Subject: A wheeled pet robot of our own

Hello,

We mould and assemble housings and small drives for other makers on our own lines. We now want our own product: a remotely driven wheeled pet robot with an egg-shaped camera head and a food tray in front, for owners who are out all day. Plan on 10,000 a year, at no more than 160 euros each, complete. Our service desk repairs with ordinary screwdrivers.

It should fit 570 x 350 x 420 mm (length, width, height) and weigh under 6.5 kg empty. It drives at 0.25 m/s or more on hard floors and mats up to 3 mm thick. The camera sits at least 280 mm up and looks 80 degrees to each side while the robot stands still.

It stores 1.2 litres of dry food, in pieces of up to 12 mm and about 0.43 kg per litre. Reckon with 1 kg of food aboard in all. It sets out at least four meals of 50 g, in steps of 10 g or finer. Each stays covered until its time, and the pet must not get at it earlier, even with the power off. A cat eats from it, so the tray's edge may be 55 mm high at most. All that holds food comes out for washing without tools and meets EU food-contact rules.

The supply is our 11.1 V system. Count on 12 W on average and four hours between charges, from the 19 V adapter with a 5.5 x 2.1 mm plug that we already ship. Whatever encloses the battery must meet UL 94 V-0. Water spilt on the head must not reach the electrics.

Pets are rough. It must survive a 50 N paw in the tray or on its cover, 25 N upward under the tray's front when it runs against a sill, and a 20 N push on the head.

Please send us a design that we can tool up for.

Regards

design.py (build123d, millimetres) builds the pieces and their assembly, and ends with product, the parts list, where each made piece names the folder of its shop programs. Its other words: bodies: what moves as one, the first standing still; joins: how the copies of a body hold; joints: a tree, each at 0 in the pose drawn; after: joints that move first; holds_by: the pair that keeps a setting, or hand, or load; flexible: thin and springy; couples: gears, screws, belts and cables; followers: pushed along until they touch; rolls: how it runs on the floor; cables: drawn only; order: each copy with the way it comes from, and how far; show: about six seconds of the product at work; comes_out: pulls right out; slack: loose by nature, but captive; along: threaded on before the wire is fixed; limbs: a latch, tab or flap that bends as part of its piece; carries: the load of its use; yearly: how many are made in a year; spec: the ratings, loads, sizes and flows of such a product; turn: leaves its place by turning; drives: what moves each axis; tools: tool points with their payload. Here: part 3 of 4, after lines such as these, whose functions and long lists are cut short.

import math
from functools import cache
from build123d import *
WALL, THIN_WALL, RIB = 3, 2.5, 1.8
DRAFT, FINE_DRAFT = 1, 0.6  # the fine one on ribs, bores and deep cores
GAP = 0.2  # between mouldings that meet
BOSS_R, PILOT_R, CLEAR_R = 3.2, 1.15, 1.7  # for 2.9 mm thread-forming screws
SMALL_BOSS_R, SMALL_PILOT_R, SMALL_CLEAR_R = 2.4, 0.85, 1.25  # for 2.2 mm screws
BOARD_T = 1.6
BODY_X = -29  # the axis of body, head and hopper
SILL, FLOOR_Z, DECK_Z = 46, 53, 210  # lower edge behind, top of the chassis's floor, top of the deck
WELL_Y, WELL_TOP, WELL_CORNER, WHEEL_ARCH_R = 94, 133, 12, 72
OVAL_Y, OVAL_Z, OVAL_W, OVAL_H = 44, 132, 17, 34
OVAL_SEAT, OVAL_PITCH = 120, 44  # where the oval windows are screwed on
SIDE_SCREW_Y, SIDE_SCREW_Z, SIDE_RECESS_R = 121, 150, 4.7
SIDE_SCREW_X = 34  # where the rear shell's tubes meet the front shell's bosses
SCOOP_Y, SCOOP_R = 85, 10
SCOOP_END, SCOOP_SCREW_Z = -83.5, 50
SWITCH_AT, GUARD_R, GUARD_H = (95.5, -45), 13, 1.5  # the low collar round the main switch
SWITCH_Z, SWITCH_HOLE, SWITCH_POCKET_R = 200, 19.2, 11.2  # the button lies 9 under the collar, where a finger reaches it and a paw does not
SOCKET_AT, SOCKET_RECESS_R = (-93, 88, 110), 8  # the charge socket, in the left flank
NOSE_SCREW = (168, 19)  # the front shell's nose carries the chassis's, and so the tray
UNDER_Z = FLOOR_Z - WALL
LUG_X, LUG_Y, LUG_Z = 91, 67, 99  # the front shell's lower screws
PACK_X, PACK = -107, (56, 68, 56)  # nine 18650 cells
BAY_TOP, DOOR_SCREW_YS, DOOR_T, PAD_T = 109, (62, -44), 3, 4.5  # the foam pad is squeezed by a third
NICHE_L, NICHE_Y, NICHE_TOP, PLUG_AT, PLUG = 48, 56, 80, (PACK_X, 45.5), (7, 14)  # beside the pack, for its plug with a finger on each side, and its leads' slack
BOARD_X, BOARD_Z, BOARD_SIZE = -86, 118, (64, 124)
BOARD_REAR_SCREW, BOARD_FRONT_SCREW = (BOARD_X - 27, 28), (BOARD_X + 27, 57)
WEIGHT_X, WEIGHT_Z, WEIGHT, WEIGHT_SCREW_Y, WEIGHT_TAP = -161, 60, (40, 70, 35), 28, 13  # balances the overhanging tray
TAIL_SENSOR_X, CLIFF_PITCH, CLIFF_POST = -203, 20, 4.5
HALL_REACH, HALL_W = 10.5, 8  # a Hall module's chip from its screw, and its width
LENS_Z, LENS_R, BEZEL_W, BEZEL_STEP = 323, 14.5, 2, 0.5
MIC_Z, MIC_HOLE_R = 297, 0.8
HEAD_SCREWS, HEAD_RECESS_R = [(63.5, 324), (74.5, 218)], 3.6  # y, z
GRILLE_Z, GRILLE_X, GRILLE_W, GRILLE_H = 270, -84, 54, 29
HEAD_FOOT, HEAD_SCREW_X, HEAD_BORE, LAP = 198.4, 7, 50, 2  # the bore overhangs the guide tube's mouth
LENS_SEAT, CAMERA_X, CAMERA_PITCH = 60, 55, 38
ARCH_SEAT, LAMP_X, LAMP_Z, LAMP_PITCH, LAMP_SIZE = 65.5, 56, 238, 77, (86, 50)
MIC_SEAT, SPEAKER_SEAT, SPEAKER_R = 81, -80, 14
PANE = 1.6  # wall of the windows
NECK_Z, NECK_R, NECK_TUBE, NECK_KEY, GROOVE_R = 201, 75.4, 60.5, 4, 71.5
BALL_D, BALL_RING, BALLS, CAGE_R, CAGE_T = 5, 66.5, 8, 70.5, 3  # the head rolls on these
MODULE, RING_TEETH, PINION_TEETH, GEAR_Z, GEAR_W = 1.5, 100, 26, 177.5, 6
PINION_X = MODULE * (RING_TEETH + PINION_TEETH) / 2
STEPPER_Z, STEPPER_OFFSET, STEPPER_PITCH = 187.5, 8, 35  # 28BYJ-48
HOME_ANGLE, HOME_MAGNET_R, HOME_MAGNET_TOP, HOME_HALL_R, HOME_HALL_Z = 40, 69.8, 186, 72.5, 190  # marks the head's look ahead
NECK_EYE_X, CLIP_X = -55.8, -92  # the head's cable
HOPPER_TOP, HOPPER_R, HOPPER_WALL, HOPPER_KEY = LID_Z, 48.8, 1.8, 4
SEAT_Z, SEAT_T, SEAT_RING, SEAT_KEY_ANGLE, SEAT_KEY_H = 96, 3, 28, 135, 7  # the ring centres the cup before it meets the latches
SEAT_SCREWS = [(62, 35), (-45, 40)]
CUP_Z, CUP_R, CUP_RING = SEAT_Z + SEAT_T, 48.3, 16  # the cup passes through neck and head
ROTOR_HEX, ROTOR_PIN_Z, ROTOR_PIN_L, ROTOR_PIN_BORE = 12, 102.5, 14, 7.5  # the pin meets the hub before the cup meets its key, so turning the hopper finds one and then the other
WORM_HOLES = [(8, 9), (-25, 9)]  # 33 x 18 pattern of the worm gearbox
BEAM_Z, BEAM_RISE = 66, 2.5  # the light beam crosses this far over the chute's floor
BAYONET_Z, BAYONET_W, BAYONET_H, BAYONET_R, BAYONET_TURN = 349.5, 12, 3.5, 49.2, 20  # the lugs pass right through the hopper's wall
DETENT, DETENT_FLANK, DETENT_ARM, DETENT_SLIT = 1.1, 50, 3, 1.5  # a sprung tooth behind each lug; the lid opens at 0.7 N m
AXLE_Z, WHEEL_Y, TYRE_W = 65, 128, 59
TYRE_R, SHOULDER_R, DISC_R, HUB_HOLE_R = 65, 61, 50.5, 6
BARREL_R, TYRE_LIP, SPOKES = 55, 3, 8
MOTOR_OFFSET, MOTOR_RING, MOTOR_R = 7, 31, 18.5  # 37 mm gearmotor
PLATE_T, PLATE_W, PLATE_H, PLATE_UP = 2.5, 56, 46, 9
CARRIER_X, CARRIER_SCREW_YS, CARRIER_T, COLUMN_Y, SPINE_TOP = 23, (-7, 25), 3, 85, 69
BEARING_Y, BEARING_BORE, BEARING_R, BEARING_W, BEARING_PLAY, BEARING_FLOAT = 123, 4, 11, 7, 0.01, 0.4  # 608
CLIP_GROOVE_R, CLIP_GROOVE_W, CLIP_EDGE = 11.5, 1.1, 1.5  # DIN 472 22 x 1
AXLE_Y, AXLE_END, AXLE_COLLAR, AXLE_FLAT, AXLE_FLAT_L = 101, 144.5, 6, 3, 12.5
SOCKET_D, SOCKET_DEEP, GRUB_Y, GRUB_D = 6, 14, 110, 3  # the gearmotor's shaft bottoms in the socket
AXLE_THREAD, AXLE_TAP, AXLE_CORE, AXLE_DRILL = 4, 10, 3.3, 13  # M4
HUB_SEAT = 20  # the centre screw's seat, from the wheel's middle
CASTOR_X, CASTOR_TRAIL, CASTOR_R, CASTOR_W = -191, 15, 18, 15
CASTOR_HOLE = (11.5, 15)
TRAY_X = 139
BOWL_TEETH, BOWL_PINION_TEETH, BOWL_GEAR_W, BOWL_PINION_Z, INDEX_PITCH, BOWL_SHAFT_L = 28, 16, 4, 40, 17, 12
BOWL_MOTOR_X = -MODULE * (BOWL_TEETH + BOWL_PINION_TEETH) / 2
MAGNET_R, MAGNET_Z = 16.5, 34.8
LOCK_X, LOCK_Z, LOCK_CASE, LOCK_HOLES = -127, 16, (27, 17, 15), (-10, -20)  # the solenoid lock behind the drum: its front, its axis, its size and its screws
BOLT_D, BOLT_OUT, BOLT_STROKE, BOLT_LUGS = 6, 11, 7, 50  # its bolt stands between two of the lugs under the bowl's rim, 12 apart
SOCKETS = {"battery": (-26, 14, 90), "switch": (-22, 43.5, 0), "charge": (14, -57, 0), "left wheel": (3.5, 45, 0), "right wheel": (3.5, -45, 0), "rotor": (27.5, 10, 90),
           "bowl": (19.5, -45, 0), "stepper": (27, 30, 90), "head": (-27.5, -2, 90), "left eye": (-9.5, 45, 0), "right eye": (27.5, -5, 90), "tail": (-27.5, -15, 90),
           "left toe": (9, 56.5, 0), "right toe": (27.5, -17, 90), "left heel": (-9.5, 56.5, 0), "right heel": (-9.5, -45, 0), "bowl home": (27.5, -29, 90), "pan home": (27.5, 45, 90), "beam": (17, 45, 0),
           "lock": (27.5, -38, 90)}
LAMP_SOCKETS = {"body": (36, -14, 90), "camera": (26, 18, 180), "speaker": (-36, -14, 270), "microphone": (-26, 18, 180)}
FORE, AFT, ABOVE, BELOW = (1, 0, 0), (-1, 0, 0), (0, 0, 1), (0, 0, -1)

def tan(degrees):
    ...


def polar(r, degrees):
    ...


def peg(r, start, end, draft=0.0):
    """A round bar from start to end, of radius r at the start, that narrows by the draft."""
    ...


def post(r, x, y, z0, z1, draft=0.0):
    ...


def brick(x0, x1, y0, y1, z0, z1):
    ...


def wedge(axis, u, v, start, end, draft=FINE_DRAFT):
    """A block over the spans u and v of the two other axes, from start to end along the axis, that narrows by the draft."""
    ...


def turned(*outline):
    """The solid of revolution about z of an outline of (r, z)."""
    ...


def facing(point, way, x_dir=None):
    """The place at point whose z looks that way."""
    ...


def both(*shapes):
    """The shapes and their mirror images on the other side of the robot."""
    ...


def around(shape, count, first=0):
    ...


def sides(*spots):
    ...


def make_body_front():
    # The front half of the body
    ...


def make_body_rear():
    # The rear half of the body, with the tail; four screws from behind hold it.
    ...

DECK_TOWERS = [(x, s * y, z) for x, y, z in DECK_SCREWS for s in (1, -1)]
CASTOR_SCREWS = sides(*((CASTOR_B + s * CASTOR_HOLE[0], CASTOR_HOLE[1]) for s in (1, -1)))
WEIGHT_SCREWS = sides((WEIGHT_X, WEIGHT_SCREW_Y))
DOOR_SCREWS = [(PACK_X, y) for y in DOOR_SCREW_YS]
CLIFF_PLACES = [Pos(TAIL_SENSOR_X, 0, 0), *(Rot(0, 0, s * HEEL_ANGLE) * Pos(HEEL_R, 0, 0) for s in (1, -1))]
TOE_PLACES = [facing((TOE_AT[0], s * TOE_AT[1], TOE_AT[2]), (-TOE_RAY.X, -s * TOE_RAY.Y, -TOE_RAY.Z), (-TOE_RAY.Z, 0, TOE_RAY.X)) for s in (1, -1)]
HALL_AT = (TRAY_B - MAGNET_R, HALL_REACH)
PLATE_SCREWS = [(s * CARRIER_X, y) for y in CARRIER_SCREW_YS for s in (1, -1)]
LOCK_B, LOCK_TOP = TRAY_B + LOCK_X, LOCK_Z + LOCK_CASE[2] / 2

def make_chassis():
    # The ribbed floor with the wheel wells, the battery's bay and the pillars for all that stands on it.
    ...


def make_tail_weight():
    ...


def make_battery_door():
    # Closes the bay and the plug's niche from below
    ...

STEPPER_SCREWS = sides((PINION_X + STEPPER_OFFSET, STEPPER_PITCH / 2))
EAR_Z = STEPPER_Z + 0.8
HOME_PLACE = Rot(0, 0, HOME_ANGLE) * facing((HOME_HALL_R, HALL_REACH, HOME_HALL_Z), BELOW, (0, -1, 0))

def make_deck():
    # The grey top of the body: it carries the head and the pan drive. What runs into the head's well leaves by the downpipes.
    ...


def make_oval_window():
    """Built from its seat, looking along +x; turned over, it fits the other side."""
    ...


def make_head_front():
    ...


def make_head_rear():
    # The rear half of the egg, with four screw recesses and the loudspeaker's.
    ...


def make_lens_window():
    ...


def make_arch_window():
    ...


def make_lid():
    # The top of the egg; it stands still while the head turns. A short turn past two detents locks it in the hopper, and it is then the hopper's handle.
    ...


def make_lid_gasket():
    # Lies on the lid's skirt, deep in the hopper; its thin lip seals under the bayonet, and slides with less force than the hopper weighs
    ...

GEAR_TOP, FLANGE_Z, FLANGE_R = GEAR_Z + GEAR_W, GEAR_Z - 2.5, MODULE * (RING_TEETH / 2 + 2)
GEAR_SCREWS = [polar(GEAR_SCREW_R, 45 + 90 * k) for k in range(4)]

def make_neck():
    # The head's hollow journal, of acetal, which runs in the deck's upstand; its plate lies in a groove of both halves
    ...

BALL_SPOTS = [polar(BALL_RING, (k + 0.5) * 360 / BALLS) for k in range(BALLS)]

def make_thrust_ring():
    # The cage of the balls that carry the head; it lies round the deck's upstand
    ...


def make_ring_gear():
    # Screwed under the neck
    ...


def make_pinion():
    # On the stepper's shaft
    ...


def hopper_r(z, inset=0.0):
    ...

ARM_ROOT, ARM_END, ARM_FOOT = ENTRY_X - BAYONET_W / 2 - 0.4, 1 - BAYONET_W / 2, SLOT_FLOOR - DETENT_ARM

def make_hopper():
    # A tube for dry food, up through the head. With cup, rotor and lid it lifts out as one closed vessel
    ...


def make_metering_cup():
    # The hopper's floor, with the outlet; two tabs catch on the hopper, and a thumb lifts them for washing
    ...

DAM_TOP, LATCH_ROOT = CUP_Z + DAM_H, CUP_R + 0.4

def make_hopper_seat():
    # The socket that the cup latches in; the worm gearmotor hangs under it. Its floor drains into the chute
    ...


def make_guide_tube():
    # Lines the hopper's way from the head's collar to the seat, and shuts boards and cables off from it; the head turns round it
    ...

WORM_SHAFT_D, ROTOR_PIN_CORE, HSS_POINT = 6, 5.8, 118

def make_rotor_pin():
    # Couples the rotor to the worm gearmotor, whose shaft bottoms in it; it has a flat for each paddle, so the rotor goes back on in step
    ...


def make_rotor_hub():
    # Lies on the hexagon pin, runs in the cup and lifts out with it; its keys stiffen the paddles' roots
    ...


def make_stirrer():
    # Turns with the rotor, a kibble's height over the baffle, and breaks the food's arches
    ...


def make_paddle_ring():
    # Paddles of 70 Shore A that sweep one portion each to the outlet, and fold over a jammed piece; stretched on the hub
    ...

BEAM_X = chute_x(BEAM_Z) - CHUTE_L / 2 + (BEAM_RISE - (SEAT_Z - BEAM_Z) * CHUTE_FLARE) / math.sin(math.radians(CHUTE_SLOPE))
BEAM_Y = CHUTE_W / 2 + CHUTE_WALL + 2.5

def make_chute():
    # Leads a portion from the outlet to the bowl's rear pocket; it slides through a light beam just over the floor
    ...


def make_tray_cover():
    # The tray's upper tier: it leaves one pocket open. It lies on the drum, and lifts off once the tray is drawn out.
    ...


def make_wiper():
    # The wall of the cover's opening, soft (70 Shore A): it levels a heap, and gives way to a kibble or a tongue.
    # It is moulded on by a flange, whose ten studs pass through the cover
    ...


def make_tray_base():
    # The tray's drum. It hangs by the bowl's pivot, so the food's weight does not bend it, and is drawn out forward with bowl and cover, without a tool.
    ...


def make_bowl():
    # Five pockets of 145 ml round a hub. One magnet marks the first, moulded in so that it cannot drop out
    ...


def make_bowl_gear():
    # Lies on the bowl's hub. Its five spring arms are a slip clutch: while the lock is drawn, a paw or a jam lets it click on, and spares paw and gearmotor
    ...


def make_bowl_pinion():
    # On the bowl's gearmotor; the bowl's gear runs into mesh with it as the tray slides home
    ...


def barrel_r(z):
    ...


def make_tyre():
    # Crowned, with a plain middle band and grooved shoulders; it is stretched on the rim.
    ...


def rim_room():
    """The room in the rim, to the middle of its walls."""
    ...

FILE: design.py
def make_rim():
    # A plain disc outside; barrel, spokes and hub inside.
    half, step, nose_z = TYRE_W / 2, TYRE_W / 2 - TYRE_LIP, BEARING_Y + BEARING_W - WHEEL_Y
    seat = AXLE_END - WHEEL_Y + 0.5
    with BuildPart() as rim:
        with BuildSketch(Plane.XZ):
            Polygon((2.2, seat), (0, seat), (0, nose_z), (AXLE_COLLAR, nose_z), (AXLE_COLLAR + 0.6, nose_z + 3), (AXLE_COLLAR + 0.9, seat), (HUB_HOLE_R + 2, seat + 1), (HUB_HOLE_R + 2.2, half - WALL),
                    (DISC_R - 2.6, half - WALL), (DISC_R - 2.4, step - THIN_WALL), (barrel_r(step) - 2.6, step - THIN_WALL), (barrel_r(-half) - THIN_WALL, 0.5 - half), (barrel_r(0.5 - half), 0.5 - half), (barrel_r(step - 0.8), step - 0.8), (barrel_r(step) - 0.8, step),
                    (DISC_R, step), (DISC_R - 0.05, half - 0.5), (DISC_R - 0.5, half), (HUB_HOLE_R + 0.3, half), (HUB_HOLE_R, half - 0.3), (HUB_HOLE_R - 0.2, HUB_SEAT), (2.2, HUB_SEAT), align=None)
            Polygon((BEARING_R + 5, nose_z), (BEARING_R + 6.1, nose_z), (BEARING_R + 6.4, half - 1), (BEARING_R + 4.7, half - 1), align=None)  # the labyrinth round the carrier
        revolve(axis=Axis.Z)
        add(around(wedge("z", (0, BARREL_R), (-RIB / 2, RIB / 2), half, nose_z + 5) & rim_room(), SPOKES))
        with BuildSketch(Plane.XY.offset(nose_z)):  # the axle's two flats
            Circle(BEARING_BORE + 0.04)
            Rectangle(3 * BEARING_BORE, 2 * (AXLE_FLAT + 0.04), mode=Mode.INTERSECT)
        extrude(amount=seat - nose_z, mode=Mode.SUBTRACT)
        add(post(BEARING_BORE + 0.5, 0, 0, nose_z, AXLE_END - AXLE_FLAT_L - WHEEL_Y + 0.4, 10), mode=Mode.SUBTRACT)
    return rim.part


MOTOR_HOLES = [(x, MOTOR_OFFSET + y) for x, y in (polar(MOTOR_RING / 2, a) for a in (30, 150, 210, 330))]
PLATE_SPAN, PLATE_CORNER, PLATE_BORE, CARRIER_HOLE_R = PLATE_W + 2, 5, 12.05, 1.9


def make_motor_plate():
    # Carries a wheel's gearmotor
    with BuildPart() as plate:
        with BuildSketch():
            with Locations((0, PLATE_UP)):
                RectangleRounded(PLATE_SPAN, PLATE_H, PLATE_CORNER)
            Circle(PLATE_BORE / 2, mode=Mode.SUBTRACT)  # pilot of the gearmotor
            with Locations(*MOTOR_HOLES, *PLATE_SCREWS):
                Circle(CLEAR_R, mode=Mode.SUBTRACT)
        extrude(amount=PLATE_T)
    return plate.part


CARRIER_SEAT = BEARING_Y - BEARING_FLOAT / 2 - WELL_Y - PLATE_T
CARRIER_LIP = CARRIER_SEAT + BEARING_W + BEARING_FLOAT
CARRIER_MOUTH = CARRIER_SEAT - CLIP_GROOVE_W - CLIP_EDGE


def carrier_cone(grow, start):
    """The carrier's room, from round the gearbox's screws to the bearing; grow gives its outside."""
    ring = lambda r, y, z: Wire.make_circle(r + grow, Plane(origin=(0, y, z)))
    return Solid.make_loft([ring(MOTOR_R + 0.9, MOTOR_OFFSET, start), ring(MOTOR_R + 0.8, MOTOR_OFFSET, 3), ring(BEARING_R + 0.4, 0, CARRIER_MOUTH - 0.5)], True)


def make_bearing_carrier():
    # Reaches into the wheel and holds its bearing in the wheel's middle plane, where it floats between a lip and a circlip.
    # Its screws have play: the bearing centres it on the axle before they are tightened, so nothing strains the gearbox's bush
    end, seat, groove = CARRIER_LIP, BEARING_R + BEARING_PLAY, CARRIER_SEAT - CLIP_GROOVE_W
    with BuildPart() as carrier:
        with BuildSketch():
            with Locations((0, PLATE_UP)):
                RectangleRounded(PLATE_W, PLATE_H + 2, PLATE_CORNER)
            with Locations(*PLATE_SCREWS):
                Circle(CARRIER_HOLE_R, mode=Mode.SUBTRACT)
        extrude(amount=CARRIER_T)
        add(carrier_cone(THIN_WALL, 0.5))
        add(post(BEARING_R + 0.4 + THIN_WALL, 0, 0, CARRIER_MOUTH - 0.5, end + THIN_WALL, DRAFT))
        add(carrier_cone(0, -1), mode=Mode.SUBTRACT)
        with BuildSketch(Plane.XZ):  # seat of a 608 bearing
            Polygon((0, CARRIER_MOUTH - 0.5), (BEARING_R + 0.4, CARRIER_MOUTH - 0.5), (seat, CARRIER_MOUTH), (seat, groove), (CLIP_GROOVE_R, groove), (CLIP_GROOVE_R, CARRIER_SEAT), (seat, CARRIER_SEAT),
                    (seat, end), (BEARING_R - 1.5, end), (BEARING_R - 1.5, end + THIN_WALL), (0, end + THIN_WALL), align=None)
        revolve(axis=Axis.Z, mode=Mode.SUBTRACT)
    return carrier.part


AXLE_L, COLLAR_L, GRUB_Z = AXLE_END - AXLE_Y, BEARING_Y - AXLE_Y, GRUB_Y - AXLE_Y
AXLE_CHAMFER, AXLE_FILLET, DRILL_POINT = 0.5, 0.2, 140


def drill_tip(d):
    return d / 2 / tan(DRILL_POINT / 2)


def make_axle():
    # Joins the gearmotor's shaft to the rim, and runs in the bearing
    socket_r, core_r, thread_r = SOCKET_D / 2, AXLE_CORE / 2, AXLE_THREAD / 2
    with BuildPart() as axle:
        Cylinder(AXLE_COLLAR, COLLAR_L, align=(Align.CENTER, Align.CENTER, Align.MIN))
        Cylinder(BEARING_BORE, AXLE_L, align=(Align.CENTER, Align.CENTER, Align.MIN))
        circles = axle.edges().filter_by(GeomType.CIRCLE).group_by(Axis.Z)
        chamfer(circles[0] + circles[-1], AXLE_CHAMFER)
        fillet(axle.edges().filter_by(GeomType.CIRCLE).filter_by_position(Axis.Z, COLLAR_L - 1, COLLAR_L + 1).sort_by(SortBy.RADIUS)[0], AXLE_FILLET)
        add(both(brick(-5, 5, AXLE_FLAT, 5, AXLE_L - AXLE_FLAT_L, AXLE_L)), mode=Mode.SUBTRACT)
        with BuildSketch(Plane.XZ):
            Polygon((0, 0), (socket_r + AXLE_CHAMFER, 0), (socket_r, AXLE_CHAMFER), (socket_r, SOCKET_DEEP), (0, SOCKET_DEEP), align=None)  # the gearmotor's 6 mm shaft
            Polygon((0, AXLE_L), (0, AXLE_L - AXLE_DRILL - drill_tip(AXLE_CORE)), (core_r, AXLE_L - AXLE_DRILL), (core_r, AXLE_L - AXLE_TAP), (thread_r, AXLE_L - AXLE_TAP), (thread_r, AXLE_L), align=None)
        revolve(axis=Axis.Z, mode=Mode.SUBTRACT)
        add(peg(GRUB_D / 2, (0, 0, GRUB_Z), (0, AXLE_COLLAR, GRUB_Z)), mode=Mode.SUBTRACT)  # M3
    return axle.part


BOARD_HOLES = [(x - BOARD_X, y) for x, y in sides(BOARD_REAR_SCREW, BOARD_FRONT_SCREW)]
LAMP_HOLES = [(s * LAMP_PITCH / 2, 0) for s in (1, -1)]
BOARD_CORNER = 2


def bare_board(size, holes):
    with BuildPart() as board:
        with BuildSketch():
            RectangleRounded(*size, BOARD_CORNER)
            with Locations(*holes):
                Circle(1.6, mode=Mode.SUBTRACT)
        extrude(amount=BOARD_T)
    return board.part


def make_control_board():
    return bare_board(BOARD_SIZE, BOARD_HOLES)


def make_lamp_board():
    return bare_board(LAMP_SIZE, LAMP_HOLES)


UP, DOWN = (Align.CENTER, Align.CENTER, Align.MIN), (Align.CENTER, Align.CENTER, Align.MAX)


def pan_screw(d, length, head_d, head_h, point):
    """A pan head screw with a cross recess; point is the length of a thread-forming tip."""
    with BuildPart() as screw:
        with BuildSketch(Plane.XZ):
            with BuildLine():
                Polyline((0.29 * head_d, head_h), (0, head_h), (0, -length), (0.1 * d if point else 0.38 * d, -length), (d / 2, (point or 0.12 * d) - length), (d / 2, 0), (head_d / 2, 0), (head_d / 2, 0.45 * head_h))
                ThreePointArc((head_d / 2, 0.45 * head_h), (0.44 * head_d, 0.78 * head_h), (0.29 * head_d, head_h))
            make_face()
        revolve(axis=Axis.Z)
        with BuildSketch(Plane.XY.offset(head_h)):
            Rectangle(0.5 * head_d, 0.2 * d)
            Rectangle(0.2 * d, 0.5 * head_d)
        extrude(amount=-0.55 * head_h, mode=Mode.SUBTRACT)
    return screw.part


def make_tapping_screw(d=2.9, length=9.5):
    return pan_screw(d, length, 1.9 * d, 0.83 * d, 0.8 * d)


def make_machine_screw(length=5):
    return pan_screw(3, length, 5.6, 2.4, 0)  # ISO 7045 M3


def make_weight_screw():
    return pan_screw(4, 20, 8, 3.1, 0)  # ISO 7045 M4 x 20


def make_worm_screw():
    with BuildPart() as screw:  # ISO 10642 M3 x 6
        add(turned((0, 0), (3.36, 0), (1.5, -1.86), (1.5, -5.7), (1.2, -6), (0, -6)))
        with BuildSketch():
            RegularPolygon(1, 6, major_radius=False)
        extrude(amount=-1.2, mode=Mode.SUBTRACT)
    return screw.part


def make_wheel_screw():
    return pan_screw(4, 12, 8, 3.1, 0)  # ISO 7045 M4 x 12


def make_set_screw():
    with BuildPart() as screw:  # ISO 4026 M3 x 3
        Cylinder(1.5, 3, align=DOWN)
        chamfer(screw.edges().group_by(Axis.Z)[0], 0.36)
        with BuildSketch():
            RegularPolygon(0.75, 6, major_radius=False)
        extrude(amount=-1.2, mode=Mode.SUBTRACT)
    return screw.part


def sleeve(bore, outside, length, align=UP):
    with BuildPart() as ring:
        Cylinder(outside / 2, length, align=align)
        Cylinder(bore / 2, length, align=align, mode=Mode.SUBTRACT)
    return ring.part


def make_washer():
    return sleeve(4.3, 9, 0.8)


def make_ball():
    with BuildPart() as ball:
        Sphere(BALL_D / 2)
    return ball.part


def make_inner_ring():
    with BuildPart() as ring:
        add(sleeve(8, 12.5, BEARING_W))
        chamfer(ring.edges().filter_by(GeomType.CIRCLE).group_by(SortBy.RADIUS)[0], 0.3)
    return ring.part


def make_outer_ring():
    with BuildPart() as ring:
        add(sleeve(12.7, 22, BEARING_W))
        add([post(9, 0, 0, 0, 0.3), post(9, 0, 0, BEARING_W - 0.3, BEARING_W)], mode=Mode.SUBTRACT)  # the seals lie a little in
    return ring.part


CIRCLIP_T = 1  # ring thickness
CIRCLIP_LUG = 4.2  # height of the lugs, across the ring
CIRCLIP_B = 2.5  # ring's width opposite the gap
CIRCLIP_HOLE = 2  # plier holes
CIRCLIP_GROOVE = 23  # groove diameter
CIRCLIP_GAP = 5.1  # gap between the lugs, fitted


def make_circlip_ring():
    outer = CIRCLIP_GROOVE / 2  # it presses on the groove's floor
    reach, across = outer - CIRCLIP_LUG + CIRCLIP_HOLE, CIRCLIP_GAP / 2 + CIRCLIP_HOLE  # a plier hole from the middle of the ring, and of the gap
    turn = math.asin(across / reach)
    with BuildPart() as ring:
        with BuildSketch() as flat:
            Circle(outer + CIRCLIP_B)
            with Locations((0, -0.2 * CIRCLIP_B)):
                Circle(outer - 0.8 * CIRCLIP_B, mode=Mode.SUBTRACT)  # off centre: the ring thins towards its lugs
            with Locations(Location((0, 0, 0), (0, 0, math.degrees(turn)))):
                with Locations((-CIRCLIP_GAP / 4, -outer)):
                    Rectangle(2 * CIRCLIP_HOLE + CIRCLIP_GAP / 2, 2 * CIRCLIP_LUG)
            mirror(about=Plane.YZ)
            Circle(outer, mode=Mode.INTERSECT)
            Rectangle(CIRCLIP_GAP, 2 * outer, align=(Align.CENTER, Align.MAX), mode=Mode.SUBTRACT)
            fillet(flat.vertices(), 0.2 * CIRCLIP_B)
            with Locations(*[(side * across, -reach * math.cos(turn)) for side in (-1, 1)]):
                Circle(CIRCLIP_HOLE / 2, mode=Mode.SUBTRACT)  # for the pliers
        extrude(amount=CIRCLIP_T)
    return ring.part


P_CLIP_D = 4  # diameter of the cable or bundle that it holds
P_CLIP_W = 10  # width of the band
P_CLIP_T = 1.2  # thickness of the band
P_CLIP_BEND = 1  # inner radius of the upper leg's bend
P_CLIP_HOLE = 4.4  # screw hole
P_CLIP_HX = 10  # from the cable's axis to the screw
P_CLIP_END = 15  # from the cable's axis to the legs' end


def make_p_clip_band():
    r, b = P_CLIP_D / 2 + P_CLIP_T / 2, P_CLIP_BEND + P_CLIP_T / 2  # to the middle of the band: the loop, the upper leg's bend
    zl, zu = r + P_CLIP_T / 2, 1.5 * P_CLIP_T + 0.2
    fall = math.asin((zl - zu - b) / (r + b))
    xb = (r + b) * math.cos(fall)
    deg = math.degrees(fall)
    with BuildPart() as band:
        with BuildLine(Plane.XZ) as path:
            Line((P_CLIP_END, P_CLIP_T / 2), (0, P_CLIP_T / 2))
            CenterArc((0, zl), r, -90, -270 - deg)
            CenterArc((xb, zu + b), b, 180 - deg, 90 + deg)
            Line((xb, zu), (P_CLIP_END, zu))
        with BuildSketch(Plane(origin=(P_CLIP_END, 0, P_CLIP_T / 2), x_dir=(0, 1, 0), z_dir=(-1, 0, 0))):
            Rectangle(P_CLIP_W, P_CLIP_T)
        sweep(path=path.line)
        with Locations((P_CLIP_HX, 0)):
            Cylinder(P_CLIP_HOLE / 2, 10, mode=Mode.SUBTRACT)
        fillet(band.edges().filter_by(Axis.Z).group_by(Axis.X)[-1], 0.4 * P_CLIP_W)  # the legs' rounded ends
    return band.part


def make_magnet(d=6, height=3):
    with BuildPart() as magnet:
        Cylinder(d / 2, height, align=UP)
        chamfer(magnet.edges().filter_by(GeomType.CIRCLE), 0.2)
    return magnet.part


def d_shaft(d, start, end, flat, flat_l):
    with BuildPart() as shaft:
        add(post(d / 2, 0, 0, start, end))
        chamfer(shaft.edges().group_by(Axis.Z)[-1], 0.4)
        add(brick(flat - d / 2, d, -d, d, end - flat_l, end), mode=Mode.SUBTRACT)
    return shaft.part


GEAR_MOTOR_SPUR_D = 37  # gearbox diameter
GEAR_MOTOR_SPUR_GEARS = 24  # gearbox length
GEAR_MOTOR_SPUR_CAN = 34.5  # motor diameter
GEAR_MOTOR_SPUR_CAN_L = 30.8  # motor length behind the gearbox
GEAR_MOTOR_SPUR_OFF = 7  # shaft from the gearbox's middle
GEAR_MOTOR_SPUR_SHAFT = 6  # shaft diameter
GEAR_MOTOR_SPUR_FLAT = 5.5  # shaft over its flat
GEAR_MOTOR_SPUR_SHAFT_L = 21  # shaft's end from the front
GEAR_MOTOR_SPUR_FLAT_L = 12  # length of the flat
GEAR_MOTOR_SPUR_BOSS = 12  # boss round the shaft, diameter
GEAR_MOTOR_SPUR_BOSS_H = 6  # boss height
GEAR_MOTOR_SPUR_RING = 31  # circle of the six M3 threads, diameter
GEAR_MOTOR_SPUR_ENCODER = 13  # length of the encoder, 0 without


def make_gear_motor_spur_motor():
    end = -GEAR_MOTOR_SPUR_GEARS - GEAR_MOTOR_SPUR_CAN_L
    top = Align.CENTER, Align.CENTER, Align.MAX
    with BuildPart() as motor:
        with Locations((0, -GEAR_MOTOR_SPUR_OFF, 0)):
            Cylinder(GEAR_MOTOR_SPUR_D / 2, 3, align=top)  # front plate
            Cylinder(GEAR_MOTOR_SPUR_D / 2 - 0.3, GEAR_MOTOR_SPUR_GEARS, align=top)
            with Locations((0, 0, 1 - GEAR_MOTOR_SPUR_GEARS)):
                Cylinder(GEAR_MOTOR_SPUR_D / 2, 1, align=top)
            with Locations((0, 0, -GEAR_MOTOR_SPUR_GEARS)):
                Cylinder(GEAR_MOTOR_SPUR_CAN / 2, GEAR_MOTOR_SPUR_CAN_L, align=top)
            with PolarLocations(GEAR_MOTOR_SPUR_RING / 2, 6, 30):
                Cylinder(1.5, 6, mode=Mode.SUBTRACT)
        fillet(motor.edges().filter_by(GeomType.CIRCLE).group_by(Axis.Z)[0], 2)
        Cylinder(GEAR_MOTOR_SPUR_BOSS / 2, GEAR_MOTOR_SPUR_BOSS_H, align=(Align.CENTER, Align.CENTER, Align.MIN))
        Cylinder(GEAR_MOTOR_SPUR_SHAFT / 2 + 0.03, 2 * GEAR_MOTOR_SPUR_BOSS_H, mode=Mode.SUBTRACT)
        with Locations((0, -GEAR_MOTOR_SPUR_OFF, end)):
            Cylinder(5, 2.5, align=top)  # rear bearing
        with Locations((-11, -GEAR_MOTOR_SPUR_OFF, end), (11, -GEAR_MOTOR_SPUR_OFF, end)):
            Box(0.5, 3, 6, align=top)  # terminals
        if GEAR_MOTOR_SPUR_ENCODER:
            with Locations((0, -GEAR_MOTOR_SPUR_OFF, end - 2.5)):
                Cylinder(GEAR_MOTOR_SPUR_CAN / 2 - 1, 1.6, align=top)  # its board, on the rear bearing and terminals
                Cylinder(7, GEAR_MOTOR_SPUR_ENCODER - 2.5, align=top)  # magnet on the motor's rear shaft
                with Locations((0, -11, 0)):
                    Box(15, 6, 7, align=top)  # plug for six wires
    return motor.part


def make_gear_motor_spur_shaft():
    with BuildPart() as shaft:
        with Locations((0, 0, -GEAR_MOTOR_SPUR_BOSS_H + 0.1)):
            Cylinder(GEAR_MOTOR_SPUR_SHAFT / 2, GEAR_MOTOR_SPUR_SHAFT_L + GEAR_MOTOR_SPUR_BOSS_H - 0.1, align=(Align.CENTER, Align.CENTER, Align.MIN))
        chamfer(shaft.edges().group_by(Axis.Z)[-1], 0.5)
        with Locations((0, GEAR_MOTOR_SPUR_FLAT - GEAR_MOTOR_SPUR_SHAFT / 2, GEAR_MOTOR_SPUR_SHAFT_L - GEAR_MOTOR_SPUR_FLAT_L)):
            Box(GEAR_MOTOR_SPUR_SHAFT, GEAR_MOTOR_SPUR_SHAFT, GEAR_MOTOR_SPUR_FLAT_L, align=(Align.CENTER, Align.MIN, Align.MIN), mode=Mode.SUBTRACT)
    return shaft.part


def make_worm_motor():
    """46 x 32 worm gearmotor with encoder; the motor lies toward -x."""
    with BuildPart() as motor:
        with Locations((-8.5, 0, 0)):
            Box(46, 32, 25, align=DOWN)
        fillet(motor.edges().filter_by(Axis.Z), 3)
        Cylinder(5, 0.8, align=UP)
        add([peg(12.2, (-31.5, 0, -12.5), (-62.5, 0, -12.5)), peg(4.9, (-62.5, 0, -12.5), (-72, 0, -12.5)), peg(12, (-65, 0, -12.5), (-66.6, 0, -12.5)), brick(-72, -66.6, -7, 7, -7, -2)])
        add([post(3.05, 0, 0, -25, 1), *(post(1.5, x, y, 0, -5) for x, y in sides(*WORM_HOLES))], mode=Mode.SUBTRACT)
    return motor.part


def make_worm_motor_shaft():
    return d_shaft(WORM_SHAFT_D, -25, 14, 5.5, 11)


def make_bowl_motor():
    """25 mm spur gearmotor with encoder: gearbox 25 long, can 31, two M3 17 apart."""
    with BuildPart() as motor:
        Cylinder(12.5, 25, align=DOWN)
        Cylinder(12.2, 56, align=DOWN)
        fillet(motor.edges().group_by(Axis.Z)[0], 2)
        Cylinder(3.5, 2.5, align=UP)
        Cylinder(3.2, 58, align=DOWN)
        with Locations((0, 0, -58)):
            Cylinder(12, 1.6, align=DOWN)  # the encoder's board
            Cylinder(5, 8, align=DOWN)  # its magnet
        with Locations((0, 8.5, -58)):
            Box(13, 4.5, 7, align=DOWN)  # plug for six wires
        add([post(2.03, 0, 0, -6, 3), *(post(1.5, x, y, 0, -4) for x, y in sides((0, INDEX_PITCH / 2)))], mode=Mode.SUBTRACT)
    return motor.part


def make_bowl_motor_shaft():
    return d_shaft(4, -5.9, BOWL_SHAFT_L, 3.5, 8.5)


def make_bowl_lock():
    """Solenoid lock in a closed case: two M3 and the leads in its top at z = 0, the bolt toward +x."""
    long, wide, high = LOCK_CASE
    with BuildPart() as lock:
        Box(long, wide, high, align=(Align.MAX, Align.CENTER, Align.MAX))
        fillet(lock.edges().filter_by(Axis.X), 1.2)
        add([peg(BOLT_D / 2 + 0.05, (0, 0, -high / 2), (5 - long, 0, -high / 2)), *(post(1.5, x, 0, 0, -3.5) for x in LOCK_HOLES)], mode=Mode.SUBTRACT)
    return lock.part


def make_lock_bolt():
    with BuildPart() as bolt:  # its spring holds it out, and the coil draws it in
        add(peg(BOLT_D / 2, (5 - LOCK_CASE[0] + BOLT_STROKE, 0, -LOCK_CASE[2] / 2), (BOLT_OUT, 0, -LOCK_CASE[2] / 2)))
        chamfer(bolt.edges().group_by(Axis.X)[-1], 0.6)
    return bolt.part


def make_stepper():
    """28BYJ-48: can 28 x 19, ears 35 apart; the can lies toward +x."""
    with BuildPart() as motor:
        with Locations((STEPPER_OFFSET, 0, 0)):
            Cylinder(14, 19, align=DOWN)
        fillet(motor.edges().group_by(Axis.Z)[0], 0.8)
        with BuildSketch():
            with Locations((STEPPER_OFFSET, 0)):
                SlotOverall(42, 7, rotation=90)
            with Locations(*sides((STEPPER_OFFSET, STEPPER_PITCH / 2))):
                Circle(2.1, mode=Mode.SUBTRACT)
        extrude(amount=-0.8)
        add(brick(STEPPER_OFFSET + 10, STEPPER_OFFSET + 17, -7.3, 7.3, -18, -1.5))  # the wire cover
        Cylinder(4.5, 1.5, align=UP)
        Cylinder(2.55, 12, mode=Mode.SUBTRACT)
    return motor.part


def make_stepper_shaft():
    with BuildPart() as shaft:
        add(post(2.5, 0, 0, -5.5, 10))
        add(both(brick(-3, 3, 1.5, 3, 4, 10)), mode=Mode.SUBTRACT)
    return shaft.part


def make_castor_plate():
    with BuildPart() as plate:
        with BuildSketch():
            RectangleRounded(32, 39, 4)
            with GridLocations(2 * CASTOR_HOLE[0], 2 * CASTOR_HOLE[1], 2, 2):
                Circle(CLEAR_R, mode=Mode.SUBTRACT)
        extrude(amount=-1.5)
        add(turned((0, -1), (13, -1), (13, -3.5), (11.5, -4.5), (3, -4.5), (3, -8.2), (5.5, -8.2), (5.5, -9.5), (0, -9.5)))  # upper race and king pin
    return plate.part


CASTOR_DROP = UNDER_Z - CASTOR_R


def make_castor_fork():
    inside, crown = CASTOR_W / 2 + 0.5, -8.1
    with BuildPart() as fork:
        add(turned((3.05, -4.55), (13.5, -4.55), (15, -6), (15, crown), (3.05, crown)))  # lower race
        with BuildSketch(Plane.XZ) as leg:
            with BuildLine():
                Polyline((-CASTOR_TRAIL - 6.5, -CASTOR_DROP), (-CASTOR_TRAIL - 5.5, -6.6), (14, -6.6), (14, -11), (-CASTOR_TRAIL + 4.6, -CASTOR_DROP - 4.6))
                ThreePointArc((-CASTOR_TRAIL + 4.6, -CASTOR_DROP - 4.6), (-CASTOR_TRAIL, -CASTOR_DROP - 6.5), (-CASTOR_TRAIL - 6.5, -CASTOR_DROP))
            make_face()
        extrude(amount=inside + 1.5, both=True)
        add([brick(-30, 30, -inside, inside, crown, -60), post(3.05, 0, 0, 0, -10)], mode=Mode.SUBTRACT)
        axle = Plane(origin=(-CASTOR_TRAIL, 0, -CASTOR_DROP), z_dir=(0, 1, 0))
        add(turned((0, -inside - 3.2), (2.5, -inside - 2.8), (4.2, -inside - 1.5), (2, -inside - 1), (2, inside + 1), (4.2, inside + 1.5), (2.5, inside + 2.8), (0, inside + 3.2)).moved(axle.location))  # the riveted axle
    return fork.part


def make_castor_wheel():
    with BuildPart() as wheel:
        Cylinder(CASTOR_R, CASTOR_W)
        fillet(wheel.edges().filter_by(GeomType.CIRCLE), 3)
        add([turned((5, s * CASTOR_W / 2), (13.5, s * CASTOR_W / 2), (12.5, s * (CASTOR_W / 2 - 2)), (6, s * (CASTOR_W / 2 - 2))) for s in (1, -1)], mode=Mode.SUBTRACT)
        Hole(2.05)
    return wheel.part


def make_battery_pack():
    with BuildPart() as pack:
        Box(*PACK, align=UP)
        fillet(pack.edges().filter_by(Axis.Y), 9)
    return pack.part


def make_foam_pad():
    with BuildPart() as pad:
        Box(16, 50, PAD_T, align=DOWN)
    return pad.part


BUTTON_BARREL = 19  # barrel thread, major diameter
BUTTON_HEAD = 22  # head diameter
BUTTON_HEAD_H = 2  # head height
BUTTON_D = 14.5  # button diameter
BUTTON_RAISE = 0.3  # how far the button stands above the head
BUTTON_TRAVEL = 2.5  # button travel
BUTTON_THREAD_L = 16  # threaded length behind the panel's front
BUTTON_DEPTH = 30  # depth behind the panel's front, without the tabs
BUTTON_TABS = [[-4.75, 0], [0, 0], [4.75, 0]]  # tabs' places, x and y
BUTTON_TAB_L = 7  # tab length
BUTTON_NUT = 24  # diameter of the knurled nut
BUTTON_PANEL = 2  # panel thickness for which the nut is drawn


def make_push_switch():
    with BuildPart() as body:
        with Locations((0, 0, BUTTON_HEAD_H / 2)):
            Cylinder(BUTTON_HEAD / 2, BUTTON_HEAD_H)
        chamfer(body.edges().sort_by(Axis.Z)[-1], 0.8)
        with Locations((0, 0, -BUTTON_THREAD_L / 2)):
            Cylinder(BUTTON_BARREL / 2, BUTTON_THREAD_L)
        with Locations((0, 0, -BUTTON_DEPTH / 2)):
            Cylinder(BUTTON_BARREL / 2 - 1, BUTTON_DEPTH)  # plastic switch block
        with Locations(*[(x, y, -BUTTON_DEPTH - BUTTON_TAB_L / 2) for x, y in BUTTON_TABS]):
            Box(0.5, 2.8, BUTTON_TAB_L)
        with Locations(*[Location((x, y, -BUTTON_DEPTH - BUTTON_TAB_L + 2), (0, 90, 0)) for x, y in BUTTON_TABS]):
            Cylinder(0.6, 1, mode=Mode.SUBTRACT)
        with Locations((0, 0, BUTTON_HEAD_H - 2.6 - BUTTON_TRAVEL)):
            Cylinder(BUTTON_D / 2 + 0.1, 9, align=(Align.CENTER, Align.CENTER, Align.MIN), mode=Mode.SUBTRACT)
    return body.part


def make_switch_button():
    with BuildPart() as button:
        with Locations((0, 0, BUTTON_HEAD_H - 2.5)):
            Cylinder(BUTTON_D / 2, 2.5 + BUTTON_RAISE, align=(Align.CENTER, Align.CENTER, Align.MIN))
        fillet(button.edges().sort_by(Axis.Z)[-1], 0.25)
    return button.part


def make_switch_nut():
    with BuildPart() as nut:
        with BuildSketch(Plane.XY.offset(-BUTTON_PANEL)):
            Circle(BUTTON_NUT / 2)
            with PolarLocations(BUTTON_NUT / 2, 36):
                Circle(0.5, mode=Mode.SUBTRACT)  # the knurl, for bare fingers
            Circle(BUTTON_BARREL / 2 + 0.04, mode=Mode.SUBTRACT)
        extrude(amount=-5)
    return nut.part


PLUG_MOUTH, PLUG_NOSE, PLUG_GRIP, PLUG_PITCH, SOCKET_BACK = -12, 8, 9, 4.2, 8  # along the battery's plug, from the panel's top face


def make_battery_socket():
    """Three poles in a keyed housing that snaps into a panel; its mouth looks down."""
    with BuildPart() as socket:
        add(brick(-PLUG[0] / 2, PLUG[0] / 2, -PLUG[1] / 2, PLUG[1] / 2, PLUG_MOUTH, SOCKET_BACK))
        Box(PLUG[0] + 3, PLUG[1] + 3, 1.5, align=UP)
        with BuildSketch(Plane.XZ):  # the catches behind the panel
            for s in (1, -1):
                Polygon((s * (PLUG[0] / 2 - 0.5), -THIN_WALL - 0.05), (s * (PLUG[0] / 2 + 0.6), -THIN_WALL - 0.05), (s * (PLUG[0] / 2 - 0.5), -9), align=None)
        extrude(amount=2.5, both=True)
        with BuildSketch(Plane.XY.offset(PLUG_MOUTH)):
            SlotOverall(PLUG[1] - 2, PLUG[0] - 2, rotation=90)
        extrude(amount=PLUG_NOSE + 0.5, mode=Mode.SUBTRACT)
    return socket.part


def make_battery_plug():
    with BuildPart() as plug_body:
        add(brick(-PLUG[0] / 2, PLUG[0] / 2, -PLUG[1] / 2, PLUG[1] / 2, PLUG_MOUTH - PLUG_GRIP, PLUG_MOUTH))
        with BuildSketch(Plane.XY.offset(PLUG_MOUTH)):
            SlotOverall(PLUG[1] - 1.96, PLUG[0] - 1.96, rotation=90)
        extrude(amount=PLUG_NOSE)
    return plug_body.part


def make_charge_socket():
    with BuildPart() as socket:
        Cylinder(5, 2, align=UP)
        Cylinder(4, 8, align=DOWN)
        Cylinder(3.25, 13, align=DOWN)
        add(post(2.85, 0, 0, 2, -7) - post(1, 0, 0, 2, -8), mode=Mode.SUBTRACT)
    return socket.part


def make_socket_nut():
    with BuildPart() as nut:
        with BuildSketch():
            Circle(7)
            with PolarLocations(7, 24):
                Circle(0.4, mode=Mode.SUBTRACT)  # the knurl
            Circle(4.04, mode=Mode.SUBTRACT)
        extrude(amount=4)
    return nut.part


def sensor_module(pitch):
    """An infrared distance module: its board stands on z = 0, the sensor looks to -z, the plug is behind."""
    with BuildPart() as module:
        with BuildSketch():
            RectangleRounded(11, pitch + 6, 1)
            with Locations(*sides((0, pitch / 2))):
                Circle(SMALL_CLEAR_R, mode=Mode.SUBTRACT)
        extrude(amount=BOARD_T)
        Box(5.5, 9.5, 4, align=DOWN)
        with Locations((0, 0, BOARD_T)):
            Box(4.5, 8, 4, align=UP)
    return module.part


def make_obstacle_sensor():
    return sensor_module(OVAL_PITCH)


def make_cliff_sensor():
    return sensor_module(CLIFF_PITCH)


def make_front_cliff_sensor():
    """The same on a short board, with one screw."""
    with BuildPart() as module:
        with BuildSketch():
            with Locations((-3.5, 0)):
                RectangleRounded(19, 11, 1)
            with Locations((-CLIFF_PITCH / 2, 0)):
                Circle(SMALL_CLEAR_R, mode=Mode.SUBTRACT)
        extrude(amount=BOARD_T)
        Box(5.5, 9.5, 4, align=DOWN)
        with Locations((0, 0, BOARD_T)):
            Box(4.5, 8, 4, align=UP)
    return module.part


def make_hall_module():
    with BuildPart() as module:
        with BuildSketch():
            with Locations((3.5, 0)):
                RectangleRounded(21, HALL_W, 1)
            Circle(SMALL_CLEAR_R, mode=Mode.SUBTRACT)
        extrude(amount=1)
        with Locations((HALL_REACH, 0, 1)):
            Box(3, 4, 1.5, align=UP)
    return module.part


def make_beam_diode():
    with BuildPart() as diode:  # 3 mm leaded case
        Cylinder(1.5, 4.3, align=DOWN)
        fillet(diode.edges().group_by(Axis.Z)[0], 1.4)
        Cylinder(1.9, 1, align=UP)
        with Locations((1.27, 0, 1), (-1.27, 0, 1)):
            Box(0.5, 0.5, 3, align=UP)
    return diode.part


def make_camera():
    """Wi-Fi camera module: board 44 x 30, M12 x 0.5 lens, plug behind at its edge."""
    with BuildPart() as camera:
        with BuildSketch():
            RectangleRounded(44, 30, 2)
            with Locations((CAMERA_PITCH / 2, 0), (-CAMERA_PITCH / 2, 0)):
                Circle(SMALL_CLEAR_R, mode=Mode.SUBTRACT)
        extrude(amount=-BOARD_T)
        Box(16, 16, 4, align=UP)  # lens holder with its day filter
        Cylinder(6, 9.5, align=UP)
        with Locations((0, 0, 9.5)):
            Cylinder(7, 4, align=UP)
        with Locations((-6, 2, -BOARD_T), (7, 4, -BOARD_T)):
            Box(10, 10, 1.2, align=DOWN)  # processor and radio
        with Locations((19, -9, -BOARD_T)):
            Box(5, 10, 3, align=DOWN)
    return camera.part


def make_microphone():
    with BuildPart() as capsule:
        Cylinder(3, 2.7, align=DOWN)
        with Locations((1.27, 0, -2.7), (-1.27, 0, -2.7)):
            Cylinder(0.2, 2, align=DOWN)
    return capsule.part


def make_speaker():
    with BuildPart() as speaker:
        with BuildSketch(Plane.XZ):
            Polygon((0, -1.4), (5, -2), (11.5, -0.7), (11.5, 0), (SPEAKER_R, 0), (SPEAKER_R, -1.2), (12.3, -1.2), (11, -3.2), (6.5, -3.2), (6.5, -5), (0, -5), align=None)
        revolve(axis=Axis.Z)
        with Locations((0, -8.8, -3.2)):
            Box(6, 3.5, 0.8, align=DOWN)  # terminals
    return speaker.part


# ---- Where the pieces go
BODY, TRAY = Pos(BODY_X, 0, 0), Pos(TRAY_X, 0, 0)


def on_axle(side, y):
    """The place on the drive axle at y from the middle: z outward, y up."""
    return facing((0, side * y, AXLE_Z), (0, side, 0), (-side, 0, 0))


CASTOR = Pos(CASTOR_X, 0, UNDER_Z)
BOWL_MOTOR = TRAY * facing((BOWL_MOTOR_X, 0, FLOOR_Z), BELOW)
LOCK = TRAY * Pos(LOCK_X, 0, LOCK_TOP)
STEPPER = BODY * facing((PINION_X, 0, STEPPER_Z), BELOW)
OVALS = [BODY * Pos(OVAL_SEAT, s * OVAL_Y, OVAL_Z) * Rot(90 - 90 * s, 0, 0) for s in (1, -1)]
EYES = [BODY * facing((OVAL_SEAT - PANE, s * OVAL_Y, OVAL_Z), AFT) for s in (1, -1)]
CLIFFS = [BODY * place * Pos(0, 0, FLOOR_Z + CLIFF_POST) for place in CLIFF_PLACES]
HALLS = [BODY * facing((*HALL_AT, UNDER_Z), BELOW, (0, -1, 0)), BODY * HOME_PLACE]
SWITCH, BATTERY_PLUG = BODY * Pos(*SWITCH_AT, SWITCH_Z), BODY * Pos(*PLUG_AT, NICHE_TOP + THIN_WALL)
LAMP = BODY * facing((LAMP_X - BOARD_T, 0, LAMP_Z), FORE)
CAMERA = BODY * facing((CAMERA_X, 0, LENS_Z), FORE)
SET_SCREWS = [*(facing((0, s * GRUB_Y, AXLE_Z + 5.5), ABOVE) for s in (1, -1)), BODY * facing((5.5, 0, ROTOR_PIN_Z + ROTOR_PIN_BORE / 2), FORE)]  # each bears on a shaft's flat

if __name__ == "__main__":
    screw, long_screw, small_screw, m3x5 = make_tapping_screw(), make_tapping_screw(length=13), make_tapping_screw(2.2, 6.5), make_machine_screw()
    stepper_screw, lamp_screw, camera_screw, oval_screw = make_tapping_screw(3.5), make_tapping_screw(length=19), make_tapping_screw(2.2, 13), make_tapping_screw(2.2, 8)
    seat_screw = make_tapping_screw(length=16)
    m3x6, weight_screw, worm_screw, wheel_screw, set_screw, washer = make_machine_screw(6), make_weight_screw(), make_worm_screw(), make_wheel_screw(), make_set_screw(), make_washer()
    tyre, rim, axle, carrier, plate, oval = make_tyre(), make_rim(), make_axle(), make_bearing_carrier(), make_motor_plate(), make_oval_window()
    motor, motor_shaft, inner_ring, outer_ring = make_gear_motor_spur_motor(), make_gear_motor_spur_shaft(), make_inner_ring(), make_outer_ring()
    ball, circlip, eye, cliff, front_cliff, hall, diode = make_ball(), make_circlip_ring(), make_obstacle_sensor(), make_cliff_sensor(), make_front_cliff_sensor(), make_hall_module(), make_beam_diode()
    assembly = Compound(children=[
        BODY * make_chassis(),  # Chassis-1
        BODY * make_body_front(),  # Body front-1
        BODY * make_body_rear(),  # Body rear-1
        BODY * make_deck(),  # Deck-1
        *[place * oval for place in OVALS],  # Oval window
        *[place * eye for place in EYES],  # Obstacle sensor
        *[place * Pos(0, s * OVAL_PITCH / 2, BOARD_T) * oval_screw for place in EYES for s in (1, -1)],  # Oval screw
        *[BODY * facing((SIDE_SCREW_X - WALL, s * SIDE_SCREW_Y, SIDE_SCREW_Z), AFT) * long_screw for s in (1, -1)],  # Side screw
        *[BODY * facing((SCOOP_END - WALL, s * SCOOP_Y, SCOOP_SCREW_Z), AFT) * screw for s in (1, -1)],  # Scoop screw
        *[BODY * facing((LUG_X, s * LUG_Y, LUG_Z), AFT) * long_screw for s in (1, -1)],  # Lug screw
        *[BODY * facing((x, y, UNDER_Z), BELOW) * screw for x, y in sides(NOSE_SCREW)],  # Nose screw
        *[BODY * facing((x, y, z - WALL), BELOW) * screw for x, y, z in DECK_TOWERS],  # Deck screw
        *[on_axle(s, WHEEL_Y) * tyre for s in (1, -1)],  # Tyre
        *[on_axle(s, WHEEL_Y) * rim for s in (1, -1)],  # Rim
        *[on_axle(s, WHEEL_Y + HUB_SEAT) * washer for s in (1, -1)],  # Wheel washer
        *[on_axle(s, WHEEL_Y + HUB_SEAT + 0.8) * wheel_screw for s in (1, -1)],  # Wheel screw
        *[on_axle(s, AXLE_Y) * axle for s in (1, -1)],  # Axle
        *[place * set_screw for place in SET_SCREWS],  # Set screw
        *[on_axle(s, BEARING_Y) * inner_ring for s in (1, -1)],  # Bearing inner ring
        *[on_axle(s, BEARING_Y) * outer_ring for s in (1, -1)],  # Bearing outer ring
        *[on_axle(s, BEARING_Y - CIRCLIP_T) * circlip for s in (1, -1)],  # Circlip
        *[on_axle(s, WELL_Y + PLATE_T) * carrier for s in (1, -1)],  # Bearing carrier
        *[on_axle(s, WELL_Y) * plate for s in (1, -1)],  # Motor plate
        *[on_axle(s, WELL_Y) * Rot(0, 0, 180) * motor for s in (1, -1)],  # Wheel motor
        *[on_axle(s, WELL_Y) * motor_shaft for s in (1, -1)],  # Wheel motor shaft
        *[on_axle(s, WELL_Y + PLATE_T) * Pos(x, y, 0) * m3x5 for s in (1, -1) for x, y in MOTOR_HOLES],  # Motor screw
        *[on_axle(s, WELL_Y + PLATE_T + CARRIER_T) * Pos(x, y, 0) * long_screw for s in (1, -1) for x, y in PLATE_SCREWS],  # Carrier screw

        CASTOR * make_castor_plate(),  # Castor plate-1
        CASTOR * make_castor_fork(),  # Castor fork-1
        facing((CASTOR_X - CASTOR_TRAIL, 0, CASTOR_R), (0, 1, 0)) * make_castor_wheel(),  # Castor wheel-1
        *[BODY * facing((x, y, UNDER_Z - 1.5), BELOW) * screw for x, y in CASTOR_SCREWS],  # Castor screw
        BODY * Pos(WEIGHT_X, 0, WEIGHT_Z) * make_tail_weight(),  # Tail weight-1
        *[BODY * facing((x, y, UNDER_Z), BELOW) * weight_screw for x, y in WEIGHT_SCREWS],  # Weight screw
        BODY * make_head_front(),  # Head front-1
        BODY * make_head_rear(),  # Head rear-1
        *[BODY * facing((HEAD_SCREW_X - WALL, s * y, z), AFT) * long_screw for y, z in HEAD_SCREWS for s in (1, -1)],  # Head screw
        BODY * make_lens_window(),  # Lens window-1
        BODY * make_arch_window(),  # Arch window-1
        CAMERA * make_camera(),  # Camera module-1
        *[BODY * facing((CAMERA_X - BOARD_T, s * CAMERA_PITCH / 2, LENS_Z), AFT) * camera_screw for s in (1, -1)],  # Camera screw
        LAMP * make_lamp_board(),  # Lamp board-1
        *[BODY * facing((LAMP_X - BOARD_T, s * LAMP_PITCH / 2, LAMP_Z), AFT) * lamp_screw for s in (1, -1)],  # Lamp screw
        BODY * facing((MIC_SEAT, 0, MIC_Z), FORE) * make_microphone(),  # Microphone-1
        BODY * facing((SPEAKER_SEAT, 0, GRILLE_Z), AFT, (0, -1, 0)) * make_speaker(),  # Speaker-1
        BODY * make_neck(),  # Neck-1
        BODY * make_thrust_ring(),  # Thrust ring-1
        *[BODY * Pos(x, y, NECK_Z - BALL_D / 2) * ball for x, y in BALL_SPOTS],  # Ball
        BODY * make_ring_gear(),  # Ring gear-1
        BODY * Pos(*polar(HOME_MAGNET_R, HOME_ANGLE), HOME_MAGNET_TOP - 2) * make_magnet(4, 2),  # Pan magnet-1
        *[BODY * facing((x, y, GEAR_TOP - THIN_WALL), BELOW) * screw for x, y in GEAR_SCREWS],  # Gear screw
        BODY * Pos(PINION_X, 0, GEAR_Z) * make_pinion(),  # Pinion-1
        STEPPER * make_stepper(),  # Pan stepper-1
        STEPPER * make_stepper_shaft(),  # Pan stepper shaft-1
        *[BODY * facing((x, y, STEPPER_Z), BELOW) * stepper_screw for x, y in STEPPER_SCREWS],  # Stepper screw
        BODY * facing((CLIP_X - P_CLIP_HX, 0, EAR_Z), BELOW) * make_p_clip_band(),  # Cable clip-1
        BODY * facing((CLIP_X, 0, EAR_Z - 2 * P_CLIP_T - 0.2), BELOW) * stepper_screw,  # Clip screw-1
        BODY * make_lid(),  # Lid-1
        BODY * make_lid_gasket(),  # Lid gasket-1
        BODY * make_hopper(),  # Hopper-1
        BODY * make_metering_cup(),  # Metering cup-1
        BODY * make_hopper_seat(),  # Hopper seat-1
        BODY * make_guide_tube(),  # Guide tube-1
        *[BODY * Pos(x, y, DAM_TOP + THIN_WALL) * seat_screw for x, y in sides(*SEAT_SCREWS)],  # Seat screw
        BODY * Pos(0, 0, ROTOR_PIN_Z) * Rot(0, 0, -90) * make_rotor_pin(),  # Rotor pin-1
        BODY * make_rotor_hub(),  # Rotor hub-1
        BODY * make_paddle_ring(),  # Paddle ring-1
        BODY * make_stirrer(),  # Stirrer-1
        BODY * Pos(0, 0, SEAT_Z) * make_worm_motor(),  # Rotor motor-1
        BODY * Pos(0, 0, SEAT_Z) * make_worm_motor_shaft(),  # Rotor motor shaft-1
        *[BODY * Pos(x, y, CUP_Z - 0.04) * worm_screw for x, y in sides(*WORM_HOLES)],  # Rotor motor screw
        BODY * make_chute(),  # Chute-1
        BODY * facing((BEAM_X, BEAM_Y + 0.05, BEAM_Z), (0, 1, 0)) * diode,  # Beam emitter-1
        BODY * facing((BEAM_X, -BEAM_Y - 0.05, BEAM_Z), (0, -1, 0)) * diode,  # Beam receiver-1
        TRAY * make_tray_cover(),  # Tray cover-1
        TRAY * make_wiper(),  # Wiper-1
        TRAY * make_tray_base(),  # Tray base-1
        TRAY * make_bowl(),  # Bowl-1
        TRAY * Pos(-MAGNET_R, 0, MAGNET_Z) * make_magnet(),  # Magnet-1
        TRAY * make_bowl_gear(),  # Bowl gear-1
        TRAY * Pos(BOWL_MOTOR_X, 0, BOWL_PINION_Z) * make_bowl_pinion(),  # Bowl pinion-1
        BOWL_MOTOR * make_bowl_motor(),  # Bowl motor-1
        BOWL_MOTOR * make_bowl_motor_shaft(),  # Bowl motor shaft-1
        *[TRAY * facing((x, y, UNDER_Z), BELOW) * m3x6 for x, y in sides((BOWL_MOTOR_X, INDEX_PITCH / 2))],  # Bowl motor screw
        LOCK * make_bowl_lock(),  # Bowl lock-1
        LOCK * make_lock_bolt(),  # Lock bolt-1
        *[LOCK * Pos(x, 0, THIN_WALL) * m3x5 for x in LOCK_HOLES],  # Lock screw
        *[place * hall for place in HALLS],  # Hall module
        *[place * Pos(0, 0, 1) * small_screw for place in HALLS],  # Hall screw
        *[place * cliff for place in CLIFFS],  # Cliff sensor
        *[place * Pos(0, s * CLIFF_PITCH / 2, BOARD_T) * small_screw for place in CLIFFS for s in (1, -1)],  # Cliff screw
        *[BODY * place * front_cliff for place in TOE_PLACES],  # Front cliff sensor
        *[BODY * place * Pos(-CLIFF_PITCH / 2, 0, BOARD_T) * small_screw for place in TOE_PLACES],  # Front cliff screw
        BODY * Pos(BOARD_X, 0, BOARD_Z) * make_control_board(),  # Control board-1
        *[BODY * Pos(BOARD_X + x, y, BOARD_Z + BOARD_T) * screw for x, y in BOARD_HOLES],  # Board screw
        BODY * Pos(PACK_X, 0, UNDER_Z) * make_battery_pack(),  # Battery pack-1
        BATTERY_PLUG * make_battery_socket(),  # Battery socket-1
        BATTERY_PLUG * make_battery_plug(),  # Battery plug-1
        BODY * Pos(PACK_X, 0, BAY_TOP) * make_foam_pad(),  # Foam pad-1
        BODY * Pos(PACK_X, 0, UNDER_Z) * make_battery_door(),  # Battery door-1
        *[BODY * facing((x, y, UNDER_Z - DOOR_T), BELOW) * screw for x, y in DOOR_SCREWS],  # Door screw
        SWITCH * make_push_switch(),  # Main switch-1
        SWITCH * make_switch_button(),  # Switch button-1
        SWITCH * Pos(0, 0, BUTTON_PANEL - WALL) * make_switch_nut(),  # Switch nut-1
        BODY * facing(SOCKET_AT, AFT) * make_charge_socket(),  # Charge socket-1
        BODY * facing(SOCKET_AT, FORE) * Pos(0, 0, WALL) * make_socket_nut(),  # Socket nut-1
    ])


def copies(name, count, first=1):
    return [f"{name}-{k}" for k in range(first, first + count)]


def put(what, way=None, travel=30):
    return {"put": [what] if isinstance(what, str) else what, **({"from": list(way), "travel": travel} if way else {})}


def made(name, material, finish, **more):
    return {name: {"folder": name.lower().replace(" ", "_"), "material": material, "finish": finish, **more}}


def unit(bought, material, finish, grams, tapped=(), deep=0):
    threads = [{"male": False, "d": 3, "pitch": 0.5, "from": [x, y, 0], "to": [x, y, -deep]} for x, y in tapped]
    return {"bought": bought, "material": material, "finish": finish, "grams": grams, **({"threads": threads} if threads else {})}


def drive_steps(k, side):
    """One wheel's drive is built aside; it goes into the well, and is screwed on, from outside."""
    out, inward = (0, side, 0), (0, -side, 0)
    return [{"group": f"drive {k}", "steps": [put([f"Wheel motor-{k}", f"Wheel motor shaft-{k}"]), put(f"Motor plate-{k}", out), put(copies("Motor screw", 4, 4 * k - 3), out), put(f"Axle-{k}", out), put(f"Set screw-{k}", ABOVE)]},
            put(f"@drive {k}", out, 120),
            {"group": f"carrier {k}", "steps": [put(f"Bearing carrier-{k}"), put([f"Bearing outer ring-{k}", f"Bearing inner ring-{k}"], inward, 45), put(f"Circlip-{k}", inward, 45)]},
            put(f"@carrier {k}", out, 60), put(copies("Carrier screw", 4, 4 * k - 3), out)]


def wheel_steps(k, side):
    out = (0, side, 0)
    return [{"group": f"wheel {k}", "steps": [put(f"Rim-{k}"), put(f"Tyre-{k}", out, 65)]}, put(f"@wheel {k}", out, 65), put(f"Wheel washer-{k}", out), put(f"Wheel screw-{k}", out)]


def detent_arm(name, side):
    """A spring arm of the lid's bayonet; the lug bends it down about its root."""
    root = Vector(ARM_ROOT, math.sqrt(hopper_r(ARM_FOOT, HOPPER_WALL / 2) ** 2 - ARM_ROOT ** 2)) * side
    spans = sorted((side * (ARM_ROOT + GAP), side * (ARM_END + DETENT_SLIT / 2))), sorted((side * (HOPPER_R - 12), side * HOPPER_R)), (ARM_FOOT - DETENT_SLIT / 2, BAYONET_Z + 2 * DETENT)
    return {"name": name, "of": "Hopper-1", "box": list(zip(*spans)), "at": [BODY_X + root.X, root.Y, ARM_FOOT + DETENT_ARM / 2], "axis": [0, side, 0], "range": [0, 4.5]}


def lead(d, colour, *way, body="frame"):
    """A cable through points (x, y, z from the body's axis, and a direction if it has one); a name changes the body that holds it."""
    through, points = [], [Vector(p[:3]) for p in way if not isinstance(p, str)]
    for p in way:
        if isinstance(p, str):
            body = p
            continue
        near = points[max(len(through) - 1, 0):len(through) + 2]
        heading = Vector(p[3]) if len(p) > 3 else sum(((b - a).normalized() for a, b in zip(near, near[1:])), Vector())
        through.append([body, [round(p[0] + BODY_X, 1), round(p[1], 1), round(p[2], 1)], [round(v, 3) for v in heading.normalized()]])
    return {"d": d, "finish": f"{colour} plastic", "through": through}


def socket(name, along=0.0):
    """A cable's start in that socket of the control board, so far along its row of pins, and its way straight up out of the plug."""
    x, y, angle = SOCKETS[name]
    x, y = BOARD_X + x + polar(along, angle)[0], y + polar(along, angle)[1]
    return (x, y, BOARD_Z + BOARD_T, ABOVE), (x, y, BOARD_Z + 12, ABOVE)


def lamp_socket(name, way, along=0.0):
    x, y, angle = LAMP_SOCKETS[name]
    return (LAMP_X + 2, x + polar(along, angle)[0], LAMP_Z + y + polar(along, angle)[1], way)


def beside(way, *shift):
    """The same way, a little aside, for a further core."""
    return [(*(Vector(p[:3]) + Vector(shift)), *p[3:]) for p in way]


def mirrored(*way):
    return [(p[0], -p[1], p[2], *([(p[3][0], -p[3][1], p[3][2])] if len(p) > 3 else [])) for p in way]
